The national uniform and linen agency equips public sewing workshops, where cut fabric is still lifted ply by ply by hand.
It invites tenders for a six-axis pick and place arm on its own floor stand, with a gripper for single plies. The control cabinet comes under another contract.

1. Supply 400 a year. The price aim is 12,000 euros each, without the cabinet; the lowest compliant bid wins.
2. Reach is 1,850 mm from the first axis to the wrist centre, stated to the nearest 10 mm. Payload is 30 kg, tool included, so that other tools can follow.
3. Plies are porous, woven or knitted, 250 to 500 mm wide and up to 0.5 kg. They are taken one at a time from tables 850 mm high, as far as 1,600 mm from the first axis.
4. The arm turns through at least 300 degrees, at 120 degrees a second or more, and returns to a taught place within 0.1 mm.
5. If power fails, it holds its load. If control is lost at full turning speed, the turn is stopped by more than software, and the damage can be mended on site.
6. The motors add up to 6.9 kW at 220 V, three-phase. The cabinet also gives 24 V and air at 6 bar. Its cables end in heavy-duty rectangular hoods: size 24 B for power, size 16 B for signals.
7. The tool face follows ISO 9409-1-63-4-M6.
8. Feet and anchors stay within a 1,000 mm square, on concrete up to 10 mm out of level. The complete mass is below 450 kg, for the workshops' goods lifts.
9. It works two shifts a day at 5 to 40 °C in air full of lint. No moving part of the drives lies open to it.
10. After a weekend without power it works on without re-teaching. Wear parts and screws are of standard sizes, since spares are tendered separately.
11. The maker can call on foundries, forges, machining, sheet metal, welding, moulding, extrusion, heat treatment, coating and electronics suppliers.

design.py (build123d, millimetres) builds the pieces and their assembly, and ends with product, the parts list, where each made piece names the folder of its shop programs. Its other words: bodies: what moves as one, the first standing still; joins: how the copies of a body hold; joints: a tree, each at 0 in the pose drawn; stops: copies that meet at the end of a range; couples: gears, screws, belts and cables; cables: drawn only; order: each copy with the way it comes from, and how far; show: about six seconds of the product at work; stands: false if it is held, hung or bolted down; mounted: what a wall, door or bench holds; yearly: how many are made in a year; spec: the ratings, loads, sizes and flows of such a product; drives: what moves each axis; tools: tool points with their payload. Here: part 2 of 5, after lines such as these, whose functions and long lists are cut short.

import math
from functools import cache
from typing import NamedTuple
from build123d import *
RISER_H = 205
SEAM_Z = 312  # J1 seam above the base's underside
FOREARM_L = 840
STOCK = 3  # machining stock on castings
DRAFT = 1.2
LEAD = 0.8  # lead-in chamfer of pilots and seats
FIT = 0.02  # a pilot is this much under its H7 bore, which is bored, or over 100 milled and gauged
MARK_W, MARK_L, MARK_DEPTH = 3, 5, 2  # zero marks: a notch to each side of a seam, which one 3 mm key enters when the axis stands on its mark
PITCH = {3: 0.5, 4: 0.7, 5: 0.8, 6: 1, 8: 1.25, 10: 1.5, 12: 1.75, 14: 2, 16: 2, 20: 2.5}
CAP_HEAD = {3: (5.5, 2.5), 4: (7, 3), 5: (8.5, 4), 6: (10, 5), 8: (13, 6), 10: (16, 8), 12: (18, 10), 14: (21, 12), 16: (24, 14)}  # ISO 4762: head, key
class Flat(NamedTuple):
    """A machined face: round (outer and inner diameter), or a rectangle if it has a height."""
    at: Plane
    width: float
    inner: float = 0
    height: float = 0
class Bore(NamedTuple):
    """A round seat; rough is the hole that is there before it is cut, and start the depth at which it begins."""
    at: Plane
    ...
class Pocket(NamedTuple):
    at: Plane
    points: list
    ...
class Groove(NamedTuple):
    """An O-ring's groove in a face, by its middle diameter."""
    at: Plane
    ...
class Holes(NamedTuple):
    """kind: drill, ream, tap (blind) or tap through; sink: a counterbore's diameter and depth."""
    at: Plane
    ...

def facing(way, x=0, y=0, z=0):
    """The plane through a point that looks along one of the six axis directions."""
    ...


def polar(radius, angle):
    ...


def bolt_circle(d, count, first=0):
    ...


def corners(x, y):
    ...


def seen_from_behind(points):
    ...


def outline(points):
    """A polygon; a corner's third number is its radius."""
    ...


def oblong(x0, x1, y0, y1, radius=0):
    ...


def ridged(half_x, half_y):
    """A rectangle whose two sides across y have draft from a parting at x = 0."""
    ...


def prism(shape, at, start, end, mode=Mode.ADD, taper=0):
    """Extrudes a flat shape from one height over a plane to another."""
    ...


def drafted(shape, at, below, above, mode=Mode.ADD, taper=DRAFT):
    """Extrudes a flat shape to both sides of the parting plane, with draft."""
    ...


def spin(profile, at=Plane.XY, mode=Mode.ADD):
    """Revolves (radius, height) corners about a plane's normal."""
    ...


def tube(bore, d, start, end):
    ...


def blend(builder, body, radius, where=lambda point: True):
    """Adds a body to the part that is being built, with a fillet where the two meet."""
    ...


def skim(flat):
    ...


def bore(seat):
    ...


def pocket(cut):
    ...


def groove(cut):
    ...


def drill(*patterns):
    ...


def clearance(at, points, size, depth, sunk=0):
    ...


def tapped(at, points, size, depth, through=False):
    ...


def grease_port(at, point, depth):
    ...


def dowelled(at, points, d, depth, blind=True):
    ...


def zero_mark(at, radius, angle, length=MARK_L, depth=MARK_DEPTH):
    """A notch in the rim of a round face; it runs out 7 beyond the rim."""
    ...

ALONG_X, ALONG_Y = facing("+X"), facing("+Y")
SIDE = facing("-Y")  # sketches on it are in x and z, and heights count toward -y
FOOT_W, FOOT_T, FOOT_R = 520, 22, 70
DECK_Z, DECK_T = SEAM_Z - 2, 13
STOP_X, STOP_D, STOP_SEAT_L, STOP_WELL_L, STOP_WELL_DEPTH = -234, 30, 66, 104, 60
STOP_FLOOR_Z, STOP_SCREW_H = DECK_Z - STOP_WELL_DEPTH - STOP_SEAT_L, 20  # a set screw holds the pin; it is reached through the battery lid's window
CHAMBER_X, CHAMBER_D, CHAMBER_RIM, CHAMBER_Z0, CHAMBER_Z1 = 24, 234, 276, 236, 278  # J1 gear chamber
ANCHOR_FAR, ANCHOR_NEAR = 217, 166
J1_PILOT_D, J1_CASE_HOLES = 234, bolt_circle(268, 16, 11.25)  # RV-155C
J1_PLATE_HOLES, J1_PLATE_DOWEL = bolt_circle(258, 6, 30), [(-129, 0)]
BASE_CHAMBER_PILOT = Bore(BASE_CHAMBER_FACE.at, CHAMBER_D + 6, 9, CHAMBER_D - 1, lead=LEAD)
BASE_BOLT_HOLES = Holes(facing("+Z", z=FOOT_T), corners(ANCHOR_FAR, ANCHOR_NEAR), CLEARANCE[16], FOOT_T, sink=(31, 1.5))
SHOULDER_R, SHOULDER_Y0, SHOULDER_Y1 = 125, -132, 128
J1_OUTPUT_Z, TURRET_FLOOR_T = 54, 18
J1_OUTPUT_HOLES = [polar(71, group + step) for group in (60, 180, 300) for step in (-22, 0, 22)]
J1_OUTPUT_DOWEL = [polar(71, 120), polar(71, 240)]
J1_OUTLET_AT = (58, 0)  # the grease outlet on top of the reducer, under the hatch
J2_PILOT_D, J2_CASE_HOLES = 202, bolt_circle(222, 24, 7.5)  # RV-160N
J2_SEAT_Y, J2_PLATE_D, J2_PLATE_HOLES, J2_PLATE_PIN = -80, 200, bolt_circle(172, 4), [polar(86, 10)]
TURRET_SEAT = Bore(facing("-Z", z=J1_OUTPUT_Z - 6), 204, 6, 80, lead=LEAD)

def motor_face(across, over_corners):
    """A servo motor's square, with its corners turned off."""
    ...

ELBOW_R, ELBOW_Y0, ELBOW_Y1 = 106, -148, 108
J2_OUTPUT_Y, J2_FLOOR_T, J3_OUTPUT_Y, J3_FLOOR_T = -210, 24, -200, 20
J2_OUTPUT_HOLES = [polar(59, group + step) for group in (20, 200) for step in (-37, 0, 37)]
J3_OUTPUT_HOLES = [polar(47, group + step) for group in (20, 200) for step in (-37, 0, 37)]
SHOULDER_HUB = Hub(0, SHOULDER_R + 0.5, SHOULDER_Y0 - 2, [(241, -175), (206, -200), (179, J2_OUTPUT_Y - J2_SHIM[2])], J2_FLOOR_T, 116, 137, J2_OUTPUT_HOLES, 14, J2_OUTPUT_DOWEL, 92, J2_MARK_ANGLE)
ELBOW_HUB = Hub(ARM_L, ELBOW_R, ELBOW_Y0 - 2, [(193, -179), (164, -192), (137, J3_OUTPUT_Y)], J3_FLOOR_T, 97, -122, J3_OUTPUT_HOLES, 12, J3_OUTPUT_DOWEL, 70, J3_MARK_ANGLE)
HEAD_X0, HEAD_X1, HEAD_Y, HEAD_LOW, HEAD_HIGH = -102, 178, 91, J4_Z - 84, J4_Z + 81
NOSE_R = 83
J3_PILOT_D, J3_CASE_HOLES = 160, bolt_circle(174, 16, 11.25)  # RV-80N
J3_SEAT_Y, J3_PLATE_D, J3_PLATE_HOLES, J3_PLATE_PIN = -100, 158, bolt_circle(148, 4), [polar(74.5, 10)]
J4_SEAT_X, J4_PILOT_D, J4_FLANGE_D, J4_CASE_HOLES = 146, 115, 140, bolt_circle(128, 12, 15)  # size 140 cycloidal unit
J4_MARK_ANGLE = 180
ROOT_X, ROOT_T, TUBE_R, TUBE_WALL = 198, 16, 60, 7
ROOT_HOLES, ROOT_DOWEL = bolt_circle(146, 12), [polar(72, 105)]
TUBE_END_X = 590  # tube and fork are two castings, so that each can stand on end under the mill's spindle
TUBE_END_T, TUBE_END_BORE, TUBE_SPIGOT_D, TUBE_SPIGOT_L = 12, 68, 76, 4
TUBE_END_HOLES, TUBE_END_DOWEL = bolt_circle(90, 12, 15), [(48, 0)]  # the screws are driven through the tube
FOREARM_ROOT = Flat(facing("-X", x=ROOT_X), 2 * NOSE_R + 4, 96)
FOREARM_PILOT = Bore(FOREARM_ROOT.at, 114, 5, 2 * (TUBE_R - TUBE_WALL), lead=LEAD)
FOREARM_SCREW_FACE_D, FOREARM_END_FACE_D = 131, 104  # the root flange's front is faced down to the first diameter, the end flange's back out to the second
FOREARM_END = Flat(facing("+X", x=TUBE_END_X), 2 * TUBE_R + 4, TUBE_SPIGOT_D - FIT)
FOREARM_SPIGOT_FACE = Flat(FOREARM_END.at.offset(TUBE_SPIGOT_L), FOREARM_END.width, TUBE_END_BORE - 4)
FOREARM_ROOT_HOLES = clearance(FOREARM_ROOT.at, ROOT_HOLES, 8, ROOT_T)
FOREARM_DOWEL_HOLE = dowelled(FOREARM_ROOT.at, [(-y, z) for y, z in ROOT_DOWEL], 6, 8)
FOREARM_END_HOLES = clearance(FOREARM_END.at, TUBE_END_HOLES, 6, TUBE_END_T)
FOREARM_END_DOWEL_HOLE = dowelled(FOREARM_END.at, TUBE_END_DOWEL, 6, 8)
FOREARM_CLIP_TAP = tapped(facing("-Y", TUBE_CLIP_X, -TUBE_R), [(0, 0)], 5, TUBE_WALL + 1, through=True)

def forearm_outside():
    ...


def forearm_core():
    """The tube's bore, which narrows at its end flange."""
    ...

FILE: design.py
def make_forearm():
    spigot, back = FOREARM_END.inner / 2, -TUBE_END_T
    with BuildPart() as forearm:
        add(forearm_outside())
        add(forearm_core(), mode=Mode.SUBTRACT)
        skim(FOREARM_ROOT)
        skim(FOREARM_SPIGOT_FACE)
        spin(tube(FOREARM_SCREW_FACE_D, 180, ROOT_X + ROOT_T, ROOT_X + ROOT_T + 6), ALONG_X, Mode.SUBTRACT)
        spin([(spigot, 0), (TUBE_R + 2, 0), (TUBE_R + 2, TUBE_SPIGOT_L), (spigot - LEAD, TUBE_SPIGOT_L), (spigot, TUBE_SPIGOT_L - LEAD)], FOREARM_END.at, Mode.SUBTRACT)
        spin(tube(0, FOREARM_END_FACE_D, back - 6, back), FOREARM_END.at, Mode.SUBTRACT)
        bore(FOREARM_PILOT)
        drill(FOREARM_ROOT_HOLES, FOREARM_DOWEL_HOLE, FOREARM_END_HOLES, FOREARM_END_DOWEL_HOLE, FOREARM_CLIP_TAP)
    return forearm.part


# ---------------------------------------------------------------- wrist fork: axes as on the forearm
FORK_X, FORK_Y, CHEEK_Y, CHEEK_R, CROTCH_X = 596, 86, 53, 75, 730
J5_MOTOR_X, J5_PLATE_Y = 680, -73
J5_SEAT_Y, J5_PILOT_D, J5_FLANGE_D, J5_CASE_HOLES = -64, 86, 107, bolt_circle(96, 10, 18)  # size 25 strain wave unit
BEARING_BORE, BEARING_D, BEARING_W, BEARING_Y = 65, 85, 10, 58  # 6813; its outer ring floats in a plain bore, since the reducer locates the wrist
J5_ROUGH_D = 78
SADDLE_X, SADDLE_HOLES = 735, [(0, -14), (0, 14)]  # holds the J6 leads
COVER_HOLES = [(FOREARM_L + 65, 0), *((x, z) for x, half in ((610, 46), (712, 53)) for z in (-half, half))]
J5_PLATE_HOLES = corners(53, 21)
HUMP_ROWS = [(TUBE_END_X - STOCK, 63, 60), (610, 72, 65), (640, 80, 72), (680, 82, 73), (715, 78, 66), (CROTCH_X + 10, 70, 54)]  # along, half width, half height

FORK_ROOT = Flat(facing("-X", x=TUBE_END_X), 2 * HUMP_ROWS[1][1], TUBE_END_BORE - 4)
FORK_PILOT = Bore(FORK_ROOT.at, TUBE_SPIGOT_D, TUBE_SPIGOT_L + 1, TUBE_END_BORE, lead=LEAD)
FORK_SIDES = [Flat(facing(way, 755, y), 330, height=2 * CHEEK_R + 6) for way, y in (("-Y", -FORK_Y), ("+Y", FORK_Y))]
FORK_J5_ROOM = Bore(facing("-Y", FOREARM_L, -FORK_Y), J5_FLANGE_D + 2, FORK_Y + J5_SEAT_Y, 70, lead=LEAD)
FORK_J5_PILOT = Bore(FORK_J5_ROOM.at, J5_PILOT_D, FORK_Y - CHEEK_Y + 1, J5_ROUGH_D, FORK_J5_ROOM.depth, LEAD)
FORK_PLATE_SEAT = Pocket(FORK_SIDES[0].at, [(J5_MOTOR_X - 755, 0)], 132, 72, 12, FORK_Y + J5_PLATE_Y)
FORK_COIL_ROOM = Bore(facing("+Y", FOREARM_L, FORK_Y), J5_FLANGE_D + 2, FORK_Y - BEARING_Y - BEARING_W - 1, 70, lead=LEAD)
FORK_BEARING_SEAT = Bore(FORK_COIL_ROOM.at, BEARING_D, FORK_Y - CHEEK_Y + 1, J5_ROUGH_D, FORK_COIL_ROOM.depth, LEAD)
FORK_CABLE_WAY = Pocket(FORK_SIDES[1].at, [(0, 0)], 110, 50, 12, 12)
FORK_ROOT_TAPS = tapped(FORK_ROOT.at, TUBE_END_HOLES, 6, 19, through=True)
FORK_DOWEL_HOLE = dowelled(FORK_ROOT.at, [(-y, z) for y, z in TUBE_END_DOWEL], 6, 9)
FORK_CASE_TAPS = tapped(facing("-Y", FOREARM_L, J5_SEAT_Y), J5_CASE_HOLES, 5, -J5_SEAT_Y - CHEEK_Y, through=True)
J5_PLATE_FACE = facing("-Y", J5_MOTOR_X, J5_PLATE_Y)
FORK_PLATE_TAPS = [tapped(J5_PLATE_FACE, [(x, z) for x, z in J5_PLATE_HOLES if (x < 0) == rear], 5, 11, through=rear) for rear in (True, False)]
FORK_SADDLE_TAPS = tapped(facing("+Y", SADDLE_X, FORK_Y - FORK_CABLE_WAY.depth), SADDLE_HOLES, 4, 10)
FORK_COVER_TAPS = [tapped(facing(way, y=y), COVER_HOLES, 4, 10) for way, y in (("-Y", -FORK_Y), ("+Y", FORK_Y))]
FORK_MARK = Pocket(facing("+X", x=FOREARM_L + CHEEK_R), [(CHEEK_Y + 1, 0)], 2 * MARK_L - 2, MARK_W, MARK_W / 2, MARK_DEPTH)  # J5 stands on its mark at 90


@cache
def cheek_outline():
    """The side of the fork, which its cover shares."""
    upper = [(FORK_X, 54, 16), (645, 66, 90), (770, 60), (FOREARM_L, 60)]
    with BuildSketch() as side:
        add(outline([(x, -z, *r) for x, z, *r in upper] + upper[::-1] + [(FORK_X - 1.2, 0)]))
        with Locations((FOREARM_L, 0)):
            Circle(CHEEK_R)
        fillet([v for v in side.vertices() if abs(v.X - 795) < 5], 30)
    return side.sketch.face()


@cache
def fork_outside():
    with BuildPart() as fork:
        prism(cheek_outline(), SIDE, -FORK_Y - STOCK, FORK_Y + STOCK)
        with BuildPart():
            for x, half_width, half_height in HUMP_ROWS:
                with BuildSketch(ALONG_X.offset(x)):
                    Ellipse(half_width, half_height)
            loft()
        drafted(oblong(CROTCH_X, 960, -CHEEK_Y, CHEEK_Y, 14), Plane.XY, -90, 90, Mode.SUBTRACT, -DRAFT)
    return fork.part


@cache
def fork_core():
    """The J5 motor's room with a window to each side and a way to the tube, and the rough J5 bores."""
    with BuildPart() as core:
        spin(tube(0, TUBE_END_BORE, TUBE_END_X - STOCK, 625), ALONG_X)
        prism(oblong(FORK_X + 10, CROTCH_X - 8, -53.5, 53.5, 14), SIDE, -62, 62)
        prism(oblong(J5_MOTOR_X - 42, J5_MOTOR_X + 38, -34, 34, 8), SIDE, -FORK_Y - STOCK, FORK_Y + STOCK)
        spin(tube(0, J5_ROUGH_D, -FORK_Y - STOCK, FORK_Y + STOCK), facing("+Y", x=FOREARM_L))
    return core.part


def make_wrist_fork():
    with BuildPart() as fork:
        add(fork_outside())
        add(fork_core(), mode=Mode.SUBTRACT)
        for flat in (FORK_ROOT, *FORK_SIDES):
            skim(flat)
        for seat in (FORK_PILOT, FORK_J5_ROOM, FORK_J5_PILOT, FORK_COIL_ROOM, FORK_BEARING_SEAT):
            bore(seat)
        for cut in (FORK_PLATE_SEAT, FORK_CABLE_WAY, FORK_MARK):
            pocket(cut)
        drill(FORK_ROOT_TAPS, FORK_DOWEL_HOLE, FORK_CASE_TAPS, *FORK_PLATE_TAPS, FORK_SADDLE_TAPS, *FORK_COVER_TAPS)
    return fork.part


# ---------------------------------------------------------------- side cover: x as on the forearm, joint face at z = 0
COVER_T, COVER_WALL, COVER_STOCK = 6, 4, 2
COVER_STEPS = [(FORK_X + 6, 37, 56, 18), (FORK_X + 36, 27, 42, 32)]  # rear end, half width, radius round the J5 axis, height
COVER_SOLE = Flat(facing("-Z", x=755), 330, height=2 * CHEEK_R + 6)
COVER_SCREW_HOLES = clearance(facing("+Z", z=COVER_T), COVER_HOLES, 4, COVER_T, 2)


def keyhole(rear, half, radius):
    with BuildSketch() as shape:
        add(oblong(rear, FOREARM_L, -half, half, 10))
        with Locations((FOREARM_L, 0)):
            Circle(radius)
        fillet([v for v in shape.vertices() if 780 < v.X < FOREARM_L - 12], 14)
    return shape.sketch.face()


@cache
def side_cover_outside():
    with BuildPart() as cover:
        prism(cheek_outline(), Plane.XY, -COVER_STOCK, COVER_T, taper=2)
        fillet(cover.edges().group_by(Axis.Z)[-1], 2)
        foot = COVER_T
        for rear, half, radius, height in COVER_STEPS:
            prism(keyhole(rear, half, radius), Plane.XY, foot, height, taper=8)
            fillet(cover.edges().group_by(Axis.Z)[-1], 3)
            foot = height
    return cover.part


@cache
def side_cover_core():
    """Room for the belt on one side, and for the J6 leads on the other."""
    with BuildPart() as core:
        for rear, half, radius, height in COVER_STEPS:
            prism(keyhole(rear + COVER_WALL + 1, half - COVER_WALL - 1, radius - COVER_WALL - 1), Plane.XY, -COVER_STOCK, height - COVER_WALL, taper=2)
    return core.part


def make_side_cover():
    with BuildPart() as cover:
        add(side_cover_outside())
        add(side_cover_core(), mode=Mode.SUBTRACT)
        skim(COVER_SOLE)
        drill(COVER_SCREW_HOLES)
    return cover.part


# ---------------------------------------------------------------- wrist body: origin at the wrist centre, J6 along -z
WRIST_Y, WRIST_TOP, WRIST_NOSE_R, WRIST_NOSE_Z = 51.5, 82, 51, -99.5
LID_X, LID_Y, LID_T = 53, 44, 8
J5_OUTPUT_Y, J5_OUTPUT_D, J5_OUTPUT_T, J5_OUTPUT_HOLES, J5_OUTPUT_DOWEL = -48, 64, 8, bolt_circle(34, 8, 22.5), [(26, 0)]
JOURNAL_Y, JOURNAL_BORE, JOURNAL_HOLES = 48.5, 46, bolt_circle(55.5, 6)
WRIST_ROOM = 38.5
J6_SEAT_Z, J6_FLANGE_D, J6_PLATE_HOLES = -70, 93, bolt_circle(80, 4)  # size 20 strain wave unit
LID_HOLES = corners(45.5, 35)

WRIST_SIDES = [Flat(facing(way, y=y), 2 * CHEEK_R + 4) for way, y in (("-Y", -WRIST_Y), ("+Y", WRIST_Y))]
WRIST_OUTPUT_SEAT = Bore(WRIST_SIDES[0].at, J5_OUTPUT_D, WRIST_Y + J5_OUTPUT_Y, lead=LEAD)
WRIST_JOURNAL_SEAT = Bore(WRIST_SIDES[1].at, BEARING_BORE, WRIST_Y - JOURNAL_Y, lead=LEAD)
WRIST_CABLE_WAY = Bore(WRIST_SIDES[1].at, JOURNAL_BORE, WRIST_Y - WRIST_ROOM, start=WRIST_JOURNAL_SEAT.depth)
WRIST_SCREW_SEAT = Flat(facing("+Y", y=J5_OUTPUT_Y + J5_OUTPUT_T), JOURNAL_BORE)
WRIST_LID_FACE = Flat(facing("+Z", z=WRIST_TOP), 2 * LID_X + 10, height=2 * LID_Y + 10)
WRIST_NOSE_FACE = Flat(facing("-Z", z=WRIST_NOSE_Z), 2 * WRIST_NOSE_R + 4, 80)
WRIST_J6_SEAT = Bore(WRIST_NOSE_FACE.at, J6_FLANGE_D, J6_SEAT_Z - WRIST_NOSE_Z, 62, lead=LEAD)
WRIST_OUTPUT_HOLES = clearance(facing("-Y", y=J5_OUTPUT_Y), J5_OUTPUT_HOLES, 6, J5_OUTPUT_T)
WRIST_DOWEL_HOLE = dowelled(WRIST_OUTPUT_HOLES.at, J5_OUTPUT_DOWEL, 8, -J5_OUTPUT_Y - WRIST_ROOM, blind=False)
WRIST_JOURNAL_TAPS = tapped(facing("+Y", y=JOURNAL_Y), JOURNAL_HOLES, 4, JOURNAL_Y - WRIST_ROOM, through=True)
WRIST_LID_TAPS = tapped(WRIST_LID_FACE.at, LID_HOLES, 4, 10)
WRIST_PLATE_TAPS = tapped(facing("-Z", z=J6_SEAT_Z), J6_PLATE_HOLES, 5, 11)
WRIST_MARK = zero_mark(WRIST_SIDES[1].at, CHEEK_R, 0)


@cache
def wrist_outside():
    side = WRIST_Y + 2
    with BuildPart() as wrist:
        spin(tube(0, 2 * CHEEK_R, -side - 2, side + 2), ALONG_Y)
        with BuildPart(mode=Mode.PRIVATE) as nose:
            spin(tube(0, 2 * WRIST_NOSE_R, WRIST_NOSE_Z - STOCK, -30))
        blend(wrist, nose.part, 2)
        prism(ridged(80, side + 1.6), Plane.XY, -120, 120, Mode.INTERSECT)
        with BuildPart():
            loft([Pos(0, 0, z) * outline([(-x, -y, 9), (0, -y - 1.2), (x, -y, 9), (x, y, 9), (0, y + 1.2), (-x, y, 9)]) for z, x, y in ((22, 70, LID_Y + 4), (WRIST_TOP + STOCK, LID_X, LID_Y))], ruled=True)
    return wrist.part


@cache
def wrist_core():
    """Room for the J6 motor and its leads."""
    with BuildPart() as core:
        prism(oblong(-38, 38, -WRIST_ROOM, WRIST_ROOM, 10), Plane.XY, -40, WRIST_TOP + STOCK)
        prism(oblong(-64, 64, -46, 46, 38), SIDE, -WRIST_ROOM, WRIST_ROOM)
        prism(motor_face(64, 84), Plane.XY, J6_SEAT_Z - 5, -30)
        spin(tube(0, J6_FLANGE_D - 2 * STOCK, WRIST_NOSE_Z - STOCK, J6_SEAT_Z - STOCK))
    return core.part


def make_wrist_body():
    with BuildPart() as wrist:
        add(wrist_outside())
        add(wrist_core(), mode=Mode.SUBTRACT)
        for flat in (*WRIST_SIDES, WRIST_SCREW_SEAT, WRIST_LID_FACE, WRIST_NOSE_FACE):
            skim(flat)
        for seat in (WRIST_OUTPUT_SEAT, WRIST_JOURNAL_SEAT, WRIST_CABLE_WAY, WRIST_J6_SEAT):
            bore(seat)
        pocket(WRIST_MARK)
        drill(WRIST_OUTPUT_HOLES, WRIST_DOWEL_HOLE, WRIST_JOURNAL_TAPS, WRIST_LID_TAPS, WRIST_PLATE_TAPS)
    return wrist.part


# ---------------------------------------------------------------- riser: a welded table of plate and square tube
RISER_W, RISER_T, RISER_R = 650, 20, 50
PAD_L, PAD_W, PAD_T, PAD_X, PAD_Y = 255, 140, 12, 243, 300
LEG_W, LEG_WALL, LEG_X, LEG_Y = 80, 5, 237, 225
RISER_SEAT_DEPTH = 1  # the base's seat and its holes are cut after welding
LEG_L = RISER_H + RISER_SEAT_DEPTH - RISER_T - PAD_T
RISER_WELL_D = 400  # the J1 motor and its plate come out through it
RISER_EAR_CIRCLE, RISER_EAR_W, RISER_ISLAND_D = 348, 32, 364  # four ears in the well clamp the riser on the mill, which leaves their tips
PAD_BOLT_X, PAD_BOLT_Y = 36, 85
PAD_HOLE_D, PAD_VENT_D, PAD_VENT_Y = 18, 12, LEG_Y - PAD_Y
RISER_SEAT = Pocket(facing("+Z", z=RISER_T), [(0, 0)], FOOT_W + 4, FOOT_W + 4, FOOT_R + 2, RISER_SEAT_DEPTH)
RISER_TAPS = tapped(RISER_SEAT.at.offset(-RISER_SEAT_DEPTH), BASE_BOLT_HOLES.points, 16, RISER_T - RISER_SEAT_DEPTH, through=True)
RISER_CLAMP_HOLES = clearance(RISER_SEAT.at, bolt_circle(RISER_EAR_CIRCLE, 4, 45), 8, RISER_T)
RISER_DOWELS = [(ANCHOR_FAR, ANCHOR_FAR), (-ANCHOR_FAR, -ANCHOR_FAR)]
RISER_DOWEL_HOLES = dowelled(RISER_TAPS.at, RISER_DOWELS, 8, 14)
PAD_JACK_TAP = tapped(facing("+Z", z=PAD_T), [(-PAD_BOLT_X, PAD_BOLT_Y)], 16, PAD_T, through=True)


def riser_blank():
    with BuildPart() as blank:
        with BuildSketch():
            RectangleRounded(RISER_W, RISER_W, RISER_R)
            Circle(RISER_WELL_D / 2, mode=Mode.SUBTRACT)
            with PolarLocations(RISER_EAR_CIRCLE / 2 + RISER_EAR_W, 4, 45):
                SlotOverall(3 * RISER_EAR_W, RISER_EAR_W)
        extrude(amount=RISER_T)
    return blank.part


def make_riser_plate():
    with BuildPart() as plate:
        add(riser_blank())
        with BuildSketch(RISER_SEAT.at):
            RectangleRounded(RISER_SEAT.width, RISER_SEAT.height, RISER_SEAT.radius)
            Circle(RISER_ISLAND_D / 2, mode=Mode.SUBTRACT)
        extrude(amount=-RISER_SEAT.depth, mode=Mode.SUBTRACT)
        drill(RISER_CLAMP_HOLES, RISER_TAPS, RISER_DOWEL_HOLES)
    return plate.part


def make_riser_leg():
    with BuildPart() as leg:
        with BuildSketch():
            RectangleRounded(LEG_W, LEG_W, 2 * LEG_WALL)
            RectangleRounded(LEG_W - 2 * LEG_WALL, LEG_W - 2 * LEG_WALL, LEG_WALL, mode=Mode.SUBTRACT)
        extrude(amount=LEG_L)
    return leg.part


def make_foot_plate():
    """One piece for all four corners: on the other hand it is turned over."""
    with BuildPart() as pad:
        with BuildSketch():
            RectangleRounded(PAD_W, PAD_L, 3)
            with Locations((PAD_BOLT_X, PAD_BOLT_Y)):
                Circle(PAD_HOLE_D / 2, mode=Mode.SUBTRACT)
            with Locations((0, PAD_VENT_Y)):  # vents the leg
                Circle(PAD_VENT_D / 2, mode=Mode.SUBTRACT)
        extrude(amount=PAD_T)
        drill(PAD_JACK_TAP)
    return pad.part


# ---------------------------------------------------------------- servo motors with brake and absolute encoder: shaft along +z from the mounting face
class Servo(NamedTuple):
    name: str
    flange: float
    over_corners: float
    flange_t: float
    pilot: float
    bolts: float
    screw: int
    length: float
    shaft: float
    shaft_l: float
    shoulder: float  # where a hub comes to rest
    key: float
    grams: int
    plug: float  # diameter of its power plug

    @property
    def holes(self):
        return bolt_circle(self.bolts, 4, 45)

    @property
    def brake_z(self):
        return -round(0.62 * self.length)

    @property
    def encoder_z(self):
        return -round(0.83 * self.length)

    @property
    def sockets(self):
        """Power with brake, and encoder."""
        return [(side * round(0.85 * self.plug), 0) for side in (-1, 1)]


ORDERED_WITH = "220 V, with 24 V brake, 17-bit multi-turn encoder, shaft seal and PTC thermal protector"  # all six run in closed castings
SERVO_2500 = Servo(f"AC servo motor 130 flange 2.5 kW 11.9 Nm at 2000 rpm, 3000 at most, {ORDERED_WITH}", 130, 165, 12, 110, 145, 8, 240, 22, 45, 6, 6, 13000, 24)
SERVO_1500 = Servo(f"AC servo motor 130 flange 1.5 kW 7.16 Nm at 2000 rpm, 3000 at most, {ORDERED_WITH}", 130, 165, 12, 110, 145, 8, 180, 22, 45, 6, 6, 8600, 24)
SERVO_600 = Servo(f"AC servo motor 80 flange 0.6 kW 1.91 Nm at 3000 rpm, {ORDERED_WITH}", 80, 104, 8, 70, 90, 6, 130, 19, 35, 8, 6, 3100, 13)
SERVO_400 = Servo(f"AC servo motor 60 flange 0.4 kW 1.27 Nm at 3000 rpm, 5000 at most, {ORDERED_WITH}", 60, 80, 7, 50, 70, 5, 120, 14, 30, 10, 5, 1600, 13)
RUN = 0.05  # running gap, on the radius, inside bought units
PLUG_DEPTH = 6
ENCODER_PLUG_W, ENCODER_PLUG_L, ENCODER_PLUG_H, ENCODER_LEAD_AT = 11, 21, 13, (0, 14, -7)


def motor_body(motor):
    """The frame's section: its corners are cut back for the flange screws."""
    with BuildSketch() as section:
        Rectangle(motor.flange, motor.flange)
        across = motor.bolts - CAP_HEAD[motor.screw][0] - 3
        Rectangle(across, across, rotation=45, mode=Mode.INTERSECT)
    return section.sketch.face()


def make_stator(motor):
    gap, journal = 0.28 * motor.flange + 0.5, motor.shaft / 2 + 3 + RUN
    with BuildPart() as stator:
        prism(motor_face(motor.flange, motor.over_corners), Plane.XY, -motor.flange_t, 0)
        prism(motor_body(motor), Plane.XY, motor.brake_z, -motor.flange_t)
        spin([(0, 0), ((motor.pilot - FIT) / 2, 0), ((motor.pilot - FIT) / 2, 2.5), (motor.pilot / 2 - 0.5, 3), (0, 3)])
        spin([(0, 3), (journal, 3), (journal, -16), (gap, -16), (gap, motor.brake_z + 8), (journal, motor.brake_z + 8), (journal, motor.brake_z), (0, motor.brake_z)], mode=Mode.SUBTRACT)
        drill(clearance(Plane.XY, motor.holes, motor.screw, motor.flange_t))
    return stator.part


def key_height(d, key):
    return d / 2 + 0.4 * key


def keyed_shaft(d, key, start, end):
    """A shaft end with its parallel key (DIN 6885 A)."""
    r = d / 2 - FIT / 4
    spin([(0, start), (r, start), (r, end - 0.5), (r - 0.5, end), (0, end)])
    with BuildSketch() as side:
        SlotOverall(end - start - 4, key - FIT, rotation=90)
    prism(side.sketch.face(), facing("+X", z=(start + end) / 2), 0, key_height(d, key))


def keyway_top(d, key):
    return key_height(d, key) + 0.4


def keyed_bore(d, key, start, end):
    spin(tube(0, d, start, end), mode=Mode.SUBTRACT)
    prism(oblong(0, keyway_top(d, key), -key / 2, key / 2), Plane.XY, start, end, Mode.SUBTRACT)


def shaft_end_screw(d):
    return 6 if d > 14 else 5


def make_rotor(motor):
    """Shaft, magnets, brake disc and encoder disc."""
    journal, magnets, brake, encoder = motor.shaft / 2 + 3, 0.28 * motor.flange, motor.brake_z, motor.encoder_z
    with BuildPart() as rotor:
        spin([(0, motor.shoulder), (journal, motor.shoulder), (journal, -16.1), (magnets, -16.1), (magnets, brake + 8.1), (journal, brake + 8.1), (journal, brake - 5), (magnets, brake - 5),
              (magnets, brake - 9), (journal, brake - 9), (journal, encoder - 3), (journal + 6, encoder - 3), (journal + 6, encoder - 5), (0, encoder - 5)])
        keyed_shaft(motor.shaft, motor.key, motor.shoulder, motor.shaft_l)
        drill(Holes(facing("+Z", z=motor.shaft_l), [(0, 0)], shaft_end_screw(motor.shaft), 17))
    return rotor.part


def make_brake(motor):
    """Spring applied, released by 24 V."""
    journal, room, top = motor.shaft / 2 + 3.5, 0.28 * motor.flange + 1, motor.brake_z
    with BuildPart() as brake:
        prism(motor_body(motor), Plane.XY, motor.encoder_z, top)
        spin([(0, top), (journal, top), (journal, top - 4.8), (room, top - 4.8), (room, top - 9.2), (journal, top - 9.2), (journal, motor.encoder_z), (0, motor.encoder_z)], mode=Mode.SUBTRACT)
    return brake.part


def plug_section(d):
    with BuildSketch() as section:
        Circle(0.36 * d)
        with Locations((0, 0.36 * d)):  # the key
            Rectangle(0.15 * d, 0.15 * d)
    return section.sketch.face()


def encoder_plug_section():
    """A D-shaped shell: it enters no power socket, and no power plug enters its socket."""
    return outline([(-4, -9, 1.5), (4, -7.5, 1.5), (4, 7.5, 1.5), (-4, 9, 1.5)])


def socket_pair(motor, at):
    """Cuts a power socket and an encoder socket into a face that looks down."""
    for (x, y), section in zip(motor.sockets, (plug_section(motor.plug), encoder_plug_section())):
        prism(Pos(x, y) * section, at, 0, PLUG_DEPTH, Mode.SUBTRACT)


def make_encoder(motor):
    """The rear cap, with the encoder and both sockets."""
    r, top = min(45, 0.4 * motor.flange), motor.encoder_z
    with BuildPart() as cap:
        spin([(0, top - 7), (motor.shaft / 2 + 10, top - 7), (motor.shaft / 2 + 10, top), (r, top), (r, -motor.length, 3), (0, -motor.length)])
        socket_pair(motor, Plane.XY.offset(-motor.length))
    return cap.part

def make_plug(d):
    """An angled, keyed power plug; its lead leaves toward +y."""
    with BuildPart() as plug:
        prism(plug_section(d), Plane.XY, 0, PLUG_DEPTH)
        spin([(0, 0), (d / 2, 0), (d / 2, -d, 0.15 * d), (0, -d)])
        spin(tube(0, 0.72 * d, 0, 0.8 * d), facing("+Y", z=-0.55 * d))
    return plug.part


def make_encoder_plug():
    _, end, z = ENCODER_LEAD_AT
    with BuildPart() as plug:
        prism(encoder_plug_section(), Plane.XY, 0, PLUG_DEPTH)
        prism(oblong(-ENCODER_PLUG_W / 2, ENCODER_PLUG_W / 2, -ENCODER_PLUG_L / 2, ENCODER_PLUG_L / 2, 2), Plane.XY, 0, -ENCODER_PLUG_H)
        spin(tube(0, 8, 0, end), facing("+Y", z=z))
    return plug.part


# the harness ends in a socket block on the elbow's rear cover, so that the forearm comes off with its own four leads; their plugs pass the J4 sleeve one by one
JUNCTION_L, JUNCTION_W, JUNCTION_T, JUNCTION_PAIRS, JUNCTION_Z = 96, 24, 16, [(-22, 0), (22, 0)], 45
JUNCTION_INSERTS = Holes(Plane.XY, JUNCTION_PAIRS, 4, 8)


def make_socket_block():
    with BuildPart() as block:
        prism(oblong(-JUNCTION_L / 2, JUNCTION_L / 2, -JUNCTION_W / 2, JUNCTION_W / 2, 3), Plane.XY, -JUNCTION_T, 0)
        for x, y in JUNCTION_PAIRS:
            socket_pair(SERVO_400, facing("+Z", x, y, -JUNCTION_T))
        drill(JUNCTION_INSERTS)
    return block.part


# ---------------------------------------------------------------- reducers: output along +z from the seat of the case's flange
class Reducer(NamedTuple):
    name: str
    flange_d: float
    flange_t: float
    pilot_d: float
    pilot_l: float
    front: float  # where the case ends
    output_d: float
    output_z: float
    case_holes: list
    case_screw: int
    output_holes: list
    output_screw: int
    ratio: float
    grams: tuple  # case, output, input

    @property
    def output_face(self):
        return facing("+Z", z=self.output_z)

    @property
    def seal_groove(self):
        """In the pilot of a cycloidal unit."""
        return -8, self.pilot_d - FIT


# flanges, pilots and case holes are the catalogue's; the output holes are ordered to suit their links
RV_J1 = Reducer("hollow cycloidal reducer RV-155C 33.62:1, 1470 Nm, its bearings 7056 Nm", 293, 28, J1_PILOT_D, 26, 38, TURRET_SEAT.d, J1_OUTPUT_Z + SEAM_Z - DECK_Z, J1_CASE_HOLES, 12, J1_OUTPUT_HOLES, 12, 33.62, (13500, 21900, 1600))
RV_J2 = Reducer("cycloidal reducer RV-160N 156:1, 1600 Nm", 238, 30, J2_PILOT_D, 25.5, 52, SHOULDER_HUB.steps[-1][0], SHOULDER_Y0 - J2_OUTPUT_Y, J2_CASE_HOLES, 10, J2_OUTPUT_HOLES, 14, 156, (6500, 15250, 350))
RV_J3 = Reducer("cycloidal reducer with the frame of RV-80N, 121:1, 784 Nm", 189, 20, J3_PILOT_D, 21.5, 36, ELBOW_HUB.steps[-1][0], ELBOW_Y0 - J3_OUTPUT_Y, J3_CASE_HOLES, 8, J3_OUTPUT_HOLES, 12, 121, (3000, 5950, 350))
RV_J4 = Reducer("sealed hollow cycloidal reducer size 140 69:1, 200 Nm, its bearings 1160 Nm", J4_FLANGE_D, 20, J4_PILOT_D, 24, 26, 104, 38, J4_CASE_HOLES, 6, bolt_circle(88, 12), 6, 69, (3450, 1800, 1150))
WAVE_J5 = Reducer("strain wave reducer size 25 100:1 with crossed roller bearing, its generator on a two-journal input shaft, 87 Nm", J5_FLANGE_D, 12, J5_PILOT_D, 10, 18, J5_OUTPUT_D, 16, J5_CASE_HOLES, 5, J5_OUTPUT_HOLES, 6, 100, (760, 400, 240))
WAVE_J6 = Reducer("strain wave reducer size 20 80:1 with crossed roller bearing, 44 Nm", J6_FLANGE_D, 18, 68, 0, 36, 54, 40, bolt_circle(82, 8, 22.5), 4, bolt_circle(30, 6), 5, 80, (560, 290, 130))
CARRIER_PIN_DEPTH = 12
INPUT_D, INPUT_SEAT = 35, 81  # the input gears' sleeve, and their end screw's seat above the motor's face
INPUT_TIP_D, INPUT_LAND, INPUT_LEAD_L = 28, 48, 13  # the toothed end passes well inside the seal's lip, and a smooth 15 degree cone leads the lip onto the sleeve
J1_SLEEVE_D, J1_SLEEVE_BORE, J1_SLEEVE_HOLES = 60, 52, bolt_circle(72, 4, 45)
J1_OUTLET = grease_port(RV_J1.output_face, J1_OUTLET_AT, 12)
CENTRE_PILOT, CENTRE_FACE_Z, CENTRE_HOLES = 76, -46, bolt_circle(96, 6)
J4_INPUT_D, J4_INPUT_BORE, J4_INPUT_Z, J4_INPUT_HOLES = 48, 34, -46, bolt_circle(41.5, 4)
STANDOFF_L, STANDOFF_HOLES = 35, corners(47, 14)
# the J5 generator is ordered with its shaft, which runs in a 6804 in the input cover and a 6900 in the output; they take the belt's pull, and locate it both ways with 0.1 of float
J5_SHOULDER_Z, J5_SHAFT_Z, J5_END_FLOAT = -24, -39, 0.1
J5_OUTER_BEARING, J5_OUTER_BEARING_Z, J5_INNER_BEARING, J5_INNER_BEARING_Z = (20, 32, 7), -16.5, (10, 22, 6), 6  # bore, outside and width; the face toward the pulley
J5_SEAL, J5_SEAL_Z = (20, 30, 5), -22
J5_BACK_D, J5_BACK_BORE, J5_BACK_HOLES = 85, 64, bolt_circle(77, 4, 45)
J5_BACK_TAPS = Holes(facing("-Z", z=-WAVE_J5.front), J5_BACK_HOLES, 4, 11)
J5_BACK_GROOVE = Groove(J5_BACK_TAPS.at, 68.5, 2.1, 1.15, 1.5)
J6_OUTPUT_PILOT, J6_HUB_Z = 20, 22
RING_GROOVE_W, RING_GROOVE_DEPTH, RING_CORD = 2.65, 1.55, 2


def pilot_end(d, z, way=1):
    """Two corners of a profile: a pilot of nominal diameter d that ends at z with its lead-in; way 1 if it points down."""
    r = (d - FIT) / 2
    return [(r - LEAD, z), (r, z + way * LEAD)][::way]


def thread_depth(size):
    return round(1.5 * size + 2 * PITCH[size])


def output_taps(unit):
    return Holes(unit.output_face, unit.output_holes, unit.output_screw, thread_depth(unit.output_screw))


def make_case(unit):
    """The pin ring of a cycloidal unit, with the outer race of the output bearing."""
    r, race, low = (unit.pilot_d - FIT) / 2, unit.output_d / 2 + RUN, -unit.pilot_l
    with BuildPart() as case:
        spin([(race, low), *pilot_end(unit.pilot_d, low), (r, 0), (unit.flange_d / 2, 0), (unit.flange_d / 2, unit.flange_t), (r, unit.flange_t), (r, unit.front - 1), (r - 1, unit.front), (race, unit.front),
              (race, unit.flange_t - 2), (race - 5, unit.flange_t - 2), (race - 5, 0), (race, 0)])
        drill(clearance(facing("+Z", z=unit.flange_t), unit.case_holes, unit.case_screw, unit.flange_t))
    return case.part


def ring_groove(z, d):
    spin(tube(d - 2 * RING_GROOVE_DEPTH, d + 2, z - RING_GROOVE_W / 2, z + RING_GROOVE_W / 2), mode=Mode.SUBTRACT)


def make_cycloidal_case(unit):
    with BuildPart() as case:
        add(make_case(unit))
        ring_groove(*unit.seal_groove)
    return case.part


def carrier_rim(unit):
    r, waist = (unit.output_d - FIT) / 2, unit.flange_t - 2 + RUN
    return [(r, -unit.pilot_l), (r, -RUN), (r - 5, -RUN), (r - 5, waist), (r, waist), *pilot_end(unit.output_d, unit.output_z, -1)]


def make_carrier(unit, dowel):
    """The output carrier, with the discs and crankshafts inside it."""
    with BuildPart() as carrier:
        spin([(INPUT_D / 2 + 0.5, -unit.pilot_l), *carrier_rim(unit), (INPUT_D / 2 + 0.5, unit.output_z)])
        drill(output_taps(unit), Holes(unit.output_face, dowel, 10, CARRIER_PIN_DEPTH))
    return carrier.part


def make_input_gear():
    """Comes with the reducer; origin on the motor's face."""
    motor = SERVO_1500
    with BuildPart() as gear:
        spin([(0, motor.shoulder + 0.5), *barrel(INPUT_D, motor.shoulder + 0.5, INPUT_SEAT)[:2], (INPUT_D / 2, INPUT_LAND), (INPUT_TIP_D / 2, INPUT_LAND + INPUT_LEAD_L),
              *barrel(INPUT_TIP_D, 0, INPUT_SEAT, 1)[2:], (0, INPUT_SEAT)])
        keyed_bore(motor.shaft, motor.key, 0, motor.shaft_l)
        drill(clearance(facing("+Z", z=INPUT_SEAT), [(0, 0)], 6, INPUT_SEAT))
    return gear.part


def make_j1_carrier():
    unit, bore_r = RV_J1, (J1_SLEEVE_D + FIT) / 2
    with BuildPart() as carrier:
        spin([(40 + RUN, -unit.pilot_l), *carrier_rim(unit), (bore_r, unit.output_z), (bore_r, 30 + RUN), (46 + RUN, 30 + RUN), (46 + RUN, 17 - RUN), (40 + RUN, 17 - RUN)])
        drill(output_taps(unit), Holes(unit.output_face, seen_from_behind(J1_OUTPUT_DOWEL), 8, CARRIER_PIN_DEPTH), Holes(unit.output_face, J1_SLEEVE_HOLES, 4, 10))
        drill(J1_OUTLET, Holes(unit.output_face, [J1_OUTLET_AT], 6, unit.output_z + unit.pilot_l))
    return carrier.part


def make_j1_centre_shaft():
    """The reducer's hollow input, on its two ball bearings."""
    face = CENTRE_FACE_Z
    with BuildPart() as shaft:
        spin([(33, face - 8), *pilot_end(CENTRE_PILOT, face - 8), ((CENTRE_PILOT - FIT) / 2, face), (55, face), (55, face + 12), (40, face + 12), (40, 17), (46, 17), (46, 30), (33, 30)])
        drill(Holes(facing("-Z", z=face), CENTRE_HOLES, 6, 12))
    return shaft.part


def make_j4_case():
    low = -RV_J4.pilot_l
    with BuildPart() as case:
        add(make_case(RV_J4))
        spin(tube(J4_INPUT_D + 2 * RUN, RV_J4.output_d + 2, low, -RUN - 4))
        drill(Holes(facing("-Z", z=low), STANDOFF_HOLES, 5, 9.5))
    return case.part


def make_j4_carrier():
    unit, inner = RV_J4, J4_INPUT_D / 2 + RUN
    with BuildPart() as output:
        spin([(inner + 14, 0), ((unit.output_d - FIT) / 2 - 5, 0), *carrier_rim(unit)[3:], (inner, unit.output_z), (inner, 14), (inner + 14, 14)])
        drill(output_taps(unit))
    return output.part


def make_j4_input_shaft():
    """The reducer's hollow input, with its eccentrics."""
    r = J4_INPUT_D / 2
    with BuildPart() as shaft:
        spin([(J4_INPUT_BORE / 2, J4_INPUT_Z), *pilot_end(J4_INPUT_D, J4_INPUT_Z), (r - FIT / 2, -4), (r + 13.5, -4), (r + 13.5, 13.9), (r, 13.9), (r, 32), (J4_INPUT_BORE / 2, 32)])
        drill(Holes(facing("-Z", z=J4_INPUT_Z), J4_INPUT_HOLES, 3, 8))
    return shaft.part


def make_j5_case():
    unit, race = WAVE_J5, WAVE_J5.output_d / 2 + RUN
    with BuildPart() as case:
        spin([*hole(J5_BACK_BORE, -unit.front, 0)[1::-1], (J5_BACK_D / 2, -unit.front), (J5_BACK_D / 2, -unit.flange_t), (unit.flange_d / 2, -unit.flange_t), (unit.flange_d / 2, 0), ((unit.pilot_d - FIT) / 2, 0),
              *pilot_end(unit.pilot_d, unit.pilot_l, -1), (race, unit.pilot_l), (race, 6), (race + 3, 6), (race + 3, 1), (race, 1), (race, -13), (J5_BACK_BORE / 2, -13)])
        groove(J5_BACK_GROOVE)
        drill(clearance(Plane.XY, unit.case_holes, unit.case_screw, unit.flange_t), J5_BACK_TAPS)
    return case.part


def make_j5_output():
    unit, r = WAVE_J5, (WAVE_J5.output_d - FIT) / 2
    with BuildPart() as output:
        spin([(0, 0), (r - 2, 0), (r - 2, -12), (r, -12), (r, 1 + RUN), (r + 3, 1 + RUN), (r + 3, 6 - RUN), (r, 6 - RUN), *pilot_end(unit.output_d, unit.output_z, -1), (0, unit.output_z)])
        _, seat, width = J5_INNER_BEARING
        floor = J5_INNER_BEARING_Z + width + J5_END_FLOAT
        bore(Bore(facing("-Z"), seat, floor, lead=0.5))
        bore(Bore(facing("-Z"), seat - 3.5, floor + 1))
        drill(output_taps(unit), Holes(unit.output_face, J5_OUTPUT_DOWEL, 8, J5_OUTPUT_T))
    return output.part


def make_j5_wave_generator():
    """Drawn as a motor's shaft is, along +z from its shoulder."""
    length, (outer, _, outer_w), (inner, _, inner_w) = J5_SHOULDER_Z - J5_SHAFT_Z, J5_OUTER_BEARING, J5_INNER_BEARING
    collar, tip = J5_OUTER_BEARING_Z + outer_w, J5_INNER_BEARING_Z + inner_w
    lead_in = [(0, J5_SHOULDER_Z), (outer / 2 - 1.25, J5_SHOULDER_Z), (outer / 2, J5_SHOULDER_Z + 3)]  # for the seal's lip
    cam = [(outer / 2, collar), (outer / 2 + 1.5, collar), (outer / 2 + 1.5, collar + 1), (21, collar + 1), (21, -12), (29.5, -12), (29.5, -3), (inner / 2 + 1.5, -3)]
    journal = [(inner / 2 + 1.5, J5_INNER_BEARING_Z), (inner / 2, J5_INNER_BEARING_Z), *barrel(inner, 0, tip)[2:], (0, tip)]
    with BuildPart() as generator:
        spin([(r, J5_SHOULDER_Z - z) for r, z in lead_in + cam + journal])
        keyed_shaft(SERVO_400.shaft, SERVO_400.key, 0, length)
        drill(Holes(facing("+Z", z=length), [(0, 0)], 5, 17))
    return generator.part


def make_j6_case():
    unit, race = WAVE_J6, WAVE_J6.output_d / 2 + RUN
    with BuildPart() as case:
        spin([(race, 0), *pilot_end(unit.flange_d, 0), ((unit.flange_d - FIT) / 2, unit.flange_t), ((unit.pilot_d - FIT) / 2, unit.flange_t), *pilot_end(unit.pilot_d, unit.front, -1),
              (race, unit.front), (race, 30), (race + 3, 30), (race + 3, 24), (race, 24)])
        drill(clearance(facing("+Z", z=unit.flange_t), unit.case_holes, unit.case_screw, unit.flange_t))
    return case.part


def make_j6_output():
    unit, r = WAVE_J6, (WAVE_J6.output_d - FIT) / 2
    with BuildPart() as output:
        spin([(0, 29), (13, 29), (13, 20), (r - 2, 20), (r - 2, 2), (r, 2), (r, 24 + RUN), (r + 3, 24 + RUN), (r + 3, 30 - RUN), (r, 30 - RUN), *pilot_end(unit.output_d, unit.output_z, -1), (0, unit.output_z)])
        bore(Bore(unit.output_face, J6_OUTPUT_PILOT, 3, lead=0.6))
        drill(output_taps(unit))
    return output.part


def make_j6_wave_generator():
    """An end screw draws it onto the motor's shaft, against its thrust."""
    with BuildPart() as generator:
        spin([(0, -1), (12, -1), (12, 4), (24.9, 4), (24.9, 16), (12, 16), (12, J6_HUB_Z), (0, J6_HUB_Z)])
        keyed_bore(SERVO_400.shaft, SERVO_400.key, -1, SERVO_400.shaft_l - J6_PLATE_T)
        drill(clearance(facing("+Z", z=J6_HUB_Z), [(0, 0)], 5, J6_HUB_Z))
    return generator.part


# ---------------------------------------------------------------- turned pieces
class Turned(NamedTuple):
    """Outside and bore as (radius, z) corners, both from the low end up."""
    outside: list
    bore: list
    seal_groove: tuple = ()  # for an O-ring: middle z, on the diameter that is there
    seam: tuple = ()  # a fine line, placed likewise
    waist: tuple = ()  # a wide groove for a set screw: middle z, diameter, width and depth


SEAM_W, SEAM_DEPTH = 0.8, 0.5


def turned_groove(z, d, width, depth):
    spin(tube(d - 2 * depth, d + 2, z - width / 2, z + width / 2), mode=Mode.SUBTRACT)


def turn(shape):
    spin([*shape.outside, *shape.bore[::-1]])
    if shape.seal_groove:
        ring_groove(*shape.seal_groove)
    if shape.seam:
        turned_groove(*shape.seam, SEAM_W, SEAM_DEPTH)
    if shape.waist:
        turned_groove(*shape.waist)


def make_turned(shape, *patterns, marks=(), grooves=()):
    with BuildPart() as part:
        turn(shape)
        for cut in marks:
            pocket(cut)
        for cut in grooves:
            groove(cut)
        drill(*patterns)
    return part.part


def barrel(d, low, high, edge=0.5):
    return [(d / 2 - edge, low), (d / 2, low + edge), (d / 2, high - edge), (d / 2 - edge, high)]


def hole(d, low, high, edge=0.5):
    return barrel(d, low, high, -edge)[:1] + [(d / 2, low + edge), (d / 2, high - edge), (d / 2 + edge, high)]


# J1 stop pin: z = 0 on the floor of its socket; its neck is tough, so that it bends and doesn't break; its thicker shank stays straight, and lifts out past the turret
STOP_PLAY, STOP_NECK_D, STOP_TAPER_L, STOP_HEAD_D, BUFFER_D, BUFFER_L = 0.3, 24, 8, 16, 22, 32
STOP_WAIST_W, STOP_WAIST_DEPTH, STOP_DECK = 10, 1.5, STOP_SEAT_L + STOP_WELL_DEPTH
STOP_SHANK_D, STOP_L = STOP_D - STOP_PLAY, STOP_DECK + BUFFER_L
STOP_PIN = Turned([*barrel(STOP_SHANK_D, 0, STOP_SEAT_L, 1)[:2], (STOP_SHANK_D / 2, STOP_SEAT_L - STOP_TAPER_L), (STOP_NECK_D / 2, STOP_SEAT_L), *barrel(STOP_NECK_D, 0, STOP_DECK, 1)[2:],
                   (STOP_HEAD_D / 2, STOP_DECK), *barrel(STOP_HEAD_D, 0, STOP_L, 1)[2:]], [(0, 0), (0, STOP_L)], waist=(STOP_SCREW_H, STOP_SHANK_D, STOP_WAIST_W, STOP_WAIST_DEPTH))


def make_stop_pin():
    return make_turned(STOP_PIN)


# motor plates: z = 0 is the motor's face; they close the grease chambers, so their threads are blind
PLATE_T, MOTOR_PILOT_DEPTH = 24, 4
SEAL_D, SEAL_T, SEAL_Z = 52, 7, 5  # the lip seal goes in from the motor's side, so that it is renewed with the reducer in place; the motor's pilot shuts it in
MOTOR_RING_D = 119


def reducer_plate(d):
    pilot = SERVO_1500.pilot / 2
    return Turned(barrel(d - FIT, 0, PLATE_T, LEAD), [(pilot + LEAD, 0), (pilot, LEAD), (pilot, MOTOR_PILOT_DEPTH), *hole(SEAL_D, MOTOR_PILOT_DEPTH, PLATE_T, LEAD)[:2],
                                                     (SEAL_D / 2, SEAL_Z + SEAL_T), (22, SEAL_Z + SEAL_T), (22, PLATE_T)], (PLATE_T - 4.5, d - FIT))


J2_PLATE, J3_PLATE = reducer_plate(J2_PLATE_D), reducer_plate(J3_PLATE_D)
PLATE_MOTOR_TAPS = tapped(facing("-Z"), SERVO_1500.holes, 8, 15)
PLATE_MOTOR_GROOVE = Groove(facing("-Z"), MOTOR_RING_D)
J2_PLATE_TAPS, J3_PLATE_TAPS = tapped(facing("-Z"), J2_PLATE_HOLES, 6, 15), tapped(facing("-Z"), J3_PLATE_HOLES, 5, 12)
J2_PLATE_PIN_HOLE, J3_PLATE_PIN_HOLE = (dowelled(facing("-Z"), seen_from_behind(pin), 4, 8) for pin in (J2_PLATE_PIN, J3_PLATE_PIN))


def make_j2_motor_plate():
    return make_turned(J2_PLATE, PLATE_MOTOR_TAPS, J2_PLATE_TAPS, J2_PLATE_PIN_HOLE, grooves=[PLATE_MOTOR_GROOVE])


def make_j3_motor_plate():
    return make_turned(J3_PLATE, PLATE_MOTOR_TAPS, J3_PLATE_TAPS, J3_PLATE_PIN_HOLE, grooves=[PLATE_MOTOR_GROOVE])


GEAR_MODULE, PINION_TEETH, CENTRE_TEETH, BACKLASH = 2, 22, 86, 0.03  # the J1 gears come ground with the reducer; each is thinned by BACKLASH
J1_MOTOR_X = GEAR_MODULE * (PINION_TEETH + CENTRE_TEETH) / 2
J1_PLATE_D, J1_SPIGOT_D, J1_SPIGOT_H, J1_SEAL_D, J1_SEAL_T = 316, BASE_CHAMBER_PILOT.d - FIT, 8, 75, 8
J1_PLATE = Turned([*barrel(J1_PLATE_D, 0, PLATE_T), (J1_SPIGOT_D / 2, PLATE_T), *barrel(J1_SPIGOT_D, PLATE_T, PLATE_T + J1_SPIGOT_H, LEAD)[2:]], [(0, 0), (0, PLATE_T + J1_SPIGOT_H)], (PLATE_T + 4, J1_SPIGOT_D))
J1_PLATE_SUMP = Bore(facing("+Z", z=PLATE_T + J1_SPIGOT_H), BASE_CHAMBER_PILOT.d - 12, J1_SPIGOT_H)
J1_PLATE_MOTOR_PILOT = Bore(facing("-Z", x=J1_MOTOR_X - CHAMBER_X), SERVO_1500.pilot, MOTOR_PILOT_DEPTH, lead=LEAD)
J1_PLATE_PINION_WAY = Bore(J1_PLATE_MOTOR_PILOT.at, 56, PLATE_T, start=MOTOR_PILOT_DEPTH)
J1_PLATE_SEAL_SEAT = Bore(facing("+Z", x=-CHAMBER_X, z=PLATE_T), J1_SEAL_D, J1_SEAL_T, lead=LEAD)  # the grease presses the seal onto its shoulder
J1_PLATE_SLEEVE_WAY = Bore(J1_PLATE_SEAL_SEAT.at, J1_SLEEVE_D + 4, PLATE_T, start=J1_SEAL_T)
J1_PLATE_SCREW_HOLES = clearance(facing("-Z"), J1_PLATE_HOLES, 8, PLATE_T, 8.5)
J1_PLATE_MOTOR_TAPS = PLATE_MOTOR_TAPS._replace(at=J1_PLATE_MOTOR_PILOT.at)
J1_PLATE_MOTOR_GROOVE = PLATE_MOTOR_GROOVE._replace(at=J1_PLATE_MOTOR_PILOT.at)
J1_PLATE_DOWEL_HOLE = dowelled(facing("+Z", z=PLATE_T), J1_PLATE_DOWEL, 6, 8)
J1_PLATE_DRAIN = grease_port(facing("-Z"), (-30, 85), PLATE_T)
CLAMP_X, CLAMP_HOLES = -100, [(-33, 0), (33, 0)]
J1_PLATE_CLAMP_TAPS = tapped(facing("-Z"), [(CLAMP_X, y) for y, _ in CLAMP_HOLES], 6, 12)


def make_j1_motor_plate():
    with BuildPart() as plate:
        turn(J1_PLATE)
        for seat in (J1_PLATE_SUMP, J1_PLATE_MOTOR_PILOT, J1_PLATE_PINION_WAY, J1_PLATE_SEAL_SEAT, J1_PLATE_SLEEVE_WAY):
            bore(seat)
        groove(J1_PLATE_MOTOR_GROOVE)
        drill(J1_PLATE_SCREW_HOLES, J1_PLATE_MOTOR_TAPS, J1_PLATE_DOWEL_HOLE, J1_PLATE_DRAIN, J1_PLATE_CLAMP_TAPS)
    return plate.part


def spur_outline(teeth):
    """Involute teeth at 20 degrees, with a tooth on +x."""
    pitch = GEAR_MODULE * teeth / 2
    base, tip, root = pitch * math.cos(math.radians(20)), pitch + GEAR_MODULE, pitch - 1.25 * GEAR_MODULE

    def half_angle(r):
        involute = [math.tan(a) - a for a in (math.radians(20), math.acos(min(base / r, 1)))]
        return math.degrees((math.pi * GEAR_MODULE / 2 - BACKLASH) / (2 * pitch) + involute[0] - involute[1])

    first = max(base, root)
    radii = [first + (tip - first) * k / 4 for k in range(5)]
    with BuildLine() as tooth:
        flanks = [Spline([polar(r, side * half_angle(r)) for r in radii]) for side in (-1, 1)]
        Line(flanks[0] @ 1, flanks[1] @ 1)
        feet = [polar(root, side * half_angle(first)) for side in (-1, 1)]
        if first > root:
            Line(feet[0], flanks[0] @ 0)
            Line(feet[1], flanks[1] @ 0)
        Line(feet[1], polar(root, 360 / teeth - half_angle(first)))
    return Face(Wire([edge.rotate(Axis.Z, 360 * k / teeth) for k in range(teeth) for edge in tooth.edges()]))


PINION_L, PINION_FACE, PINION_HUB_D = 48, 24, 34
CENTRE_FACE, CENTRE_WEB, CENTRE_RIM_D = 20, 10, 152
CENTRE_SCREW_HOLES = clearance(facing("-Z", z=CENTRE_FACE - CENTRE_WEB), CENTRE_HOLES, 6, CENTRE_WEB)


def make_j1_pinion():
    with BuildPart() as pinion:
        prism(spur_outline(PINION_TEETH), Plane.XY, PINION_L - PINION_FACE, PINION_L)
        spin(tube(0, PINION_HUB_D, 0, PINION_L - PINION_FACE))
        spin([(0, 0), *hole(SERVO_1500.shaft, 0, PINION_L), (0, PINION_L)], mode=Mode.SUBTRACT)
        keyed_bore(SERVO_1500.shaft, SERVO_1500.key, 0, PINION_L)
    return pinion.part


def make_j1_centre_gear():
    web = CENTRE_FACE - CENTRE_WEB
    with BuildPart() as gear:
        prism(spur_outline(CENTRE_TEETH), Plane.XY, 0, CENTRE_FACE)
        spin([(0, 0), (CENTRE_RIM_D / 2, 0), (CENTRE_RIM_D / 2, web, 3), *hole(CENTRE_PILOT, web, CENTRE_FACE), (0, CENTRE_FACE)], mode=Mode.SUBTRACT)
        drill(CENTRE_SCREW_HOLES)
    return gear.part


# cable sleeves: z = 0 under the flange
def sleeve(d, bore_d, length, flange_d, flange_t):
    return Turned([(d / 2 - 1, -length), (d / 2, 2 - length), (d / 2, 0), (flange_d / 2, 0), (flange_d / 2, flange_t - 0.5), (flange_d / 2 - 0.5, flange_t)], hole(bore_d, -length, flange_t, 1))


J1_SLEEVE = sleeve(J1_SLEEVE_D, J1_SLEEVE_BORE, 157, 82, 5)._replace(seal_groove=(-8, J1_SLEEVE_D))
J1_SLEEVE_SCREW_HOLES = clearance(facing("+Z", z=5), J1_SLEEVE_HOLES, 4, 5)
J4_SLEEVE_D, J4_SLEEVE_HOLES = 32, bolt_circle(42, 3)
J4_SLEEVE = sleeve(J4_SLEEVE_D - 0.1, 26, 110, 52, 4)
J4_SLEEVE_SCREW_HOLES = clearance(facing("+Z", z=4), J4_SLEEVE_HOLES, 3, 4)


def make_j1_cable_sleeve():
    return make_turned(J1_SLEEVE, J1_SLEEVE_SCREW_HOLES)


def make_j4_cable_sleeve():
    return make_turned(J4_SLEEVE, J4_SLEEVE_SCREW_HOLES)


# J4 output flange: z = 0 at the seam to the elbow housing
J4_FLANGE_X = HEAD_X1 + 2
J4_FLANGE_T, J4_SPIGOT_Z = ROOT_X - J4_FLANGE_X, ROOT_X - J4_FLANGE_X + 4
J4_RECESS = J4_SEAT_X + RV_J4.output_z - J4_FLANGE_X
J4_FLANGE = Turned([*barrel(2 * NOSE_R, 0, J4_FLANGE_T), ((FOREARM_PILOT.d - FIT) / 2, J4_FLANGE_T), *pilot_end(FOREARM_PILOT.d, J4_SPIGOT_Z, -1)],
                   [(RV_J4.output_d / 2 + 0.5, 0), (RV_J4.output_d / 2, 0.5), (RV_J4.output_d / 2, J4_RECESS), (J4_SLEEVE_D / 2, J4_RECESS), *hole(J4_SLEEVE_D, 0, J4_SPIGOT_Z)[2:]])
J4_FLANGE_SCREW_HOLES = clearance(facing("+Z", z=J4_SPIGOT_Z), RV_J4.output_holes, RV_J4.output_screw, J4_SPIGOT_Z - J4_RECESS, 7)
J4_FLANGE_TAPS = tapped(facing("+Z", z=J4_FLANGE_T), ROOT_HOLES, 8, J4_FLANGE_T, through=True)
J4_FLANGE_DOWEL_HOLE = dowelled(J4_FLANGE_TAPS.at, ROOT_DOWEL, 6, 9)
J4_FLANGE_SLEEVE_TAPS = tapped(J4_FLANGE_SCREW_HOLES.at, J4_SLEEVE_HOLES, 3, 8)
J4_FLANGE_MARK = zero_mark(facing("-Z"), NOSE_R, -J4_MARK_ANGLE)


def make_j4_output_flange():
    return make_turned(J4_FLANGE, J4_FLANGE_SCREW_HOLES, J4_FLANGE_TAPS, J4_FLANGE_DOWEL_HOLE, J4_FLANGE_SLEEVE_TAPS, marks=[J4_FLANGE_MARK])


# J5 support: z = 0 on the wrist body's seat
# the reducer alone locates the wrist; the journal floats in its seat until its bearing, in the line-bored fork, has centred it, and is then screwed tight
JOURNAL_L, JOURNAL_FLOAT = BEARING_Y + BEARING_W - JOURNAL_Y, 0.6
JOURNAL_SEAT_D, JOURNAL_SEAT_Z = BEARING_BORE + 0.01, JOURNAL_L - BEARING_W - 0.5  # ground to k5
JOURNAL_SCREW_HOLES = clearance(facing("+Z", z=JOURNAL_L + 3), JOURNAL_HOLES, 4, JOURNAL_L + 3)


def journal_shape(seat_d):
    foot = (BEARING_BORE - JOURNAL_FLOAT) / 2
    return Turned([(foot - LEAD, 0), (foot, LEAD), (foot, JOURNAL_SEAT_Z - 1), (seat_d / 2, JOURNAL_SEAT_Z), (seat_d / 2, JOURNAL_L), (35, JOURNAL_L),
                   (35, JOURNAL_L + 2.5), (34.5, JOURNAL_L + 3)], hole(JOURNAL_BORE, 0, JOURNAL_L + 3, 1))


def make_j5_journal():
    return make_turned(journal_shape(JOURNAL_SEAT_D), JOURNAL_SCREW_HOLES)


# J5 input cover: z = 0 on the reducer's back, +z into it; its pilot and both seats are turned in one chucking
J5_COVER_T, J5_COVER_SPIGOT_L, J5_COVER_NOSE_D = 5, 5, 38


def j5_cover_shape():
    (_, seat, width), (shaft, seal, _) = J5_OUTER_BEARING, J5_SEAL
    shoulder, seal_floor = J5_OUTER_BEARING_Z + WAVE_J5.front, J5_SEAL_Z + WAVE_J5.front
    return Turned([*barrel(J5_BACK_D, -J5_COVER_T, 0), ((J5_BACK_BORE - FIT) / 2, 0), *pilot_end(J5_BACK_BORE, J5_COVER_SPIGOT_L, -1), (J5_COVER_NOSE_D / 2, J5_COVER_SPIGOT_L), *barrel(J5_COVER_NOSE_D, 0, shoulder + width)[2:]],
                  [(shaft / 2 + 1, -J5_COVER_T), (shaft / 2 + 1, seal_floor), (seal / 2, seal_floor), *hole(seal, 0, shoulder, 0.3)[2:], (seat / 2, shoulder), *hole(seat, 0, shoulder + width)[2:]])


J5_COVER_SCREW_HOLES = clearance(facing("-Z", z=-J5_COVER_T), J5_BACK_HOLES, 4, J5_COVER_T)
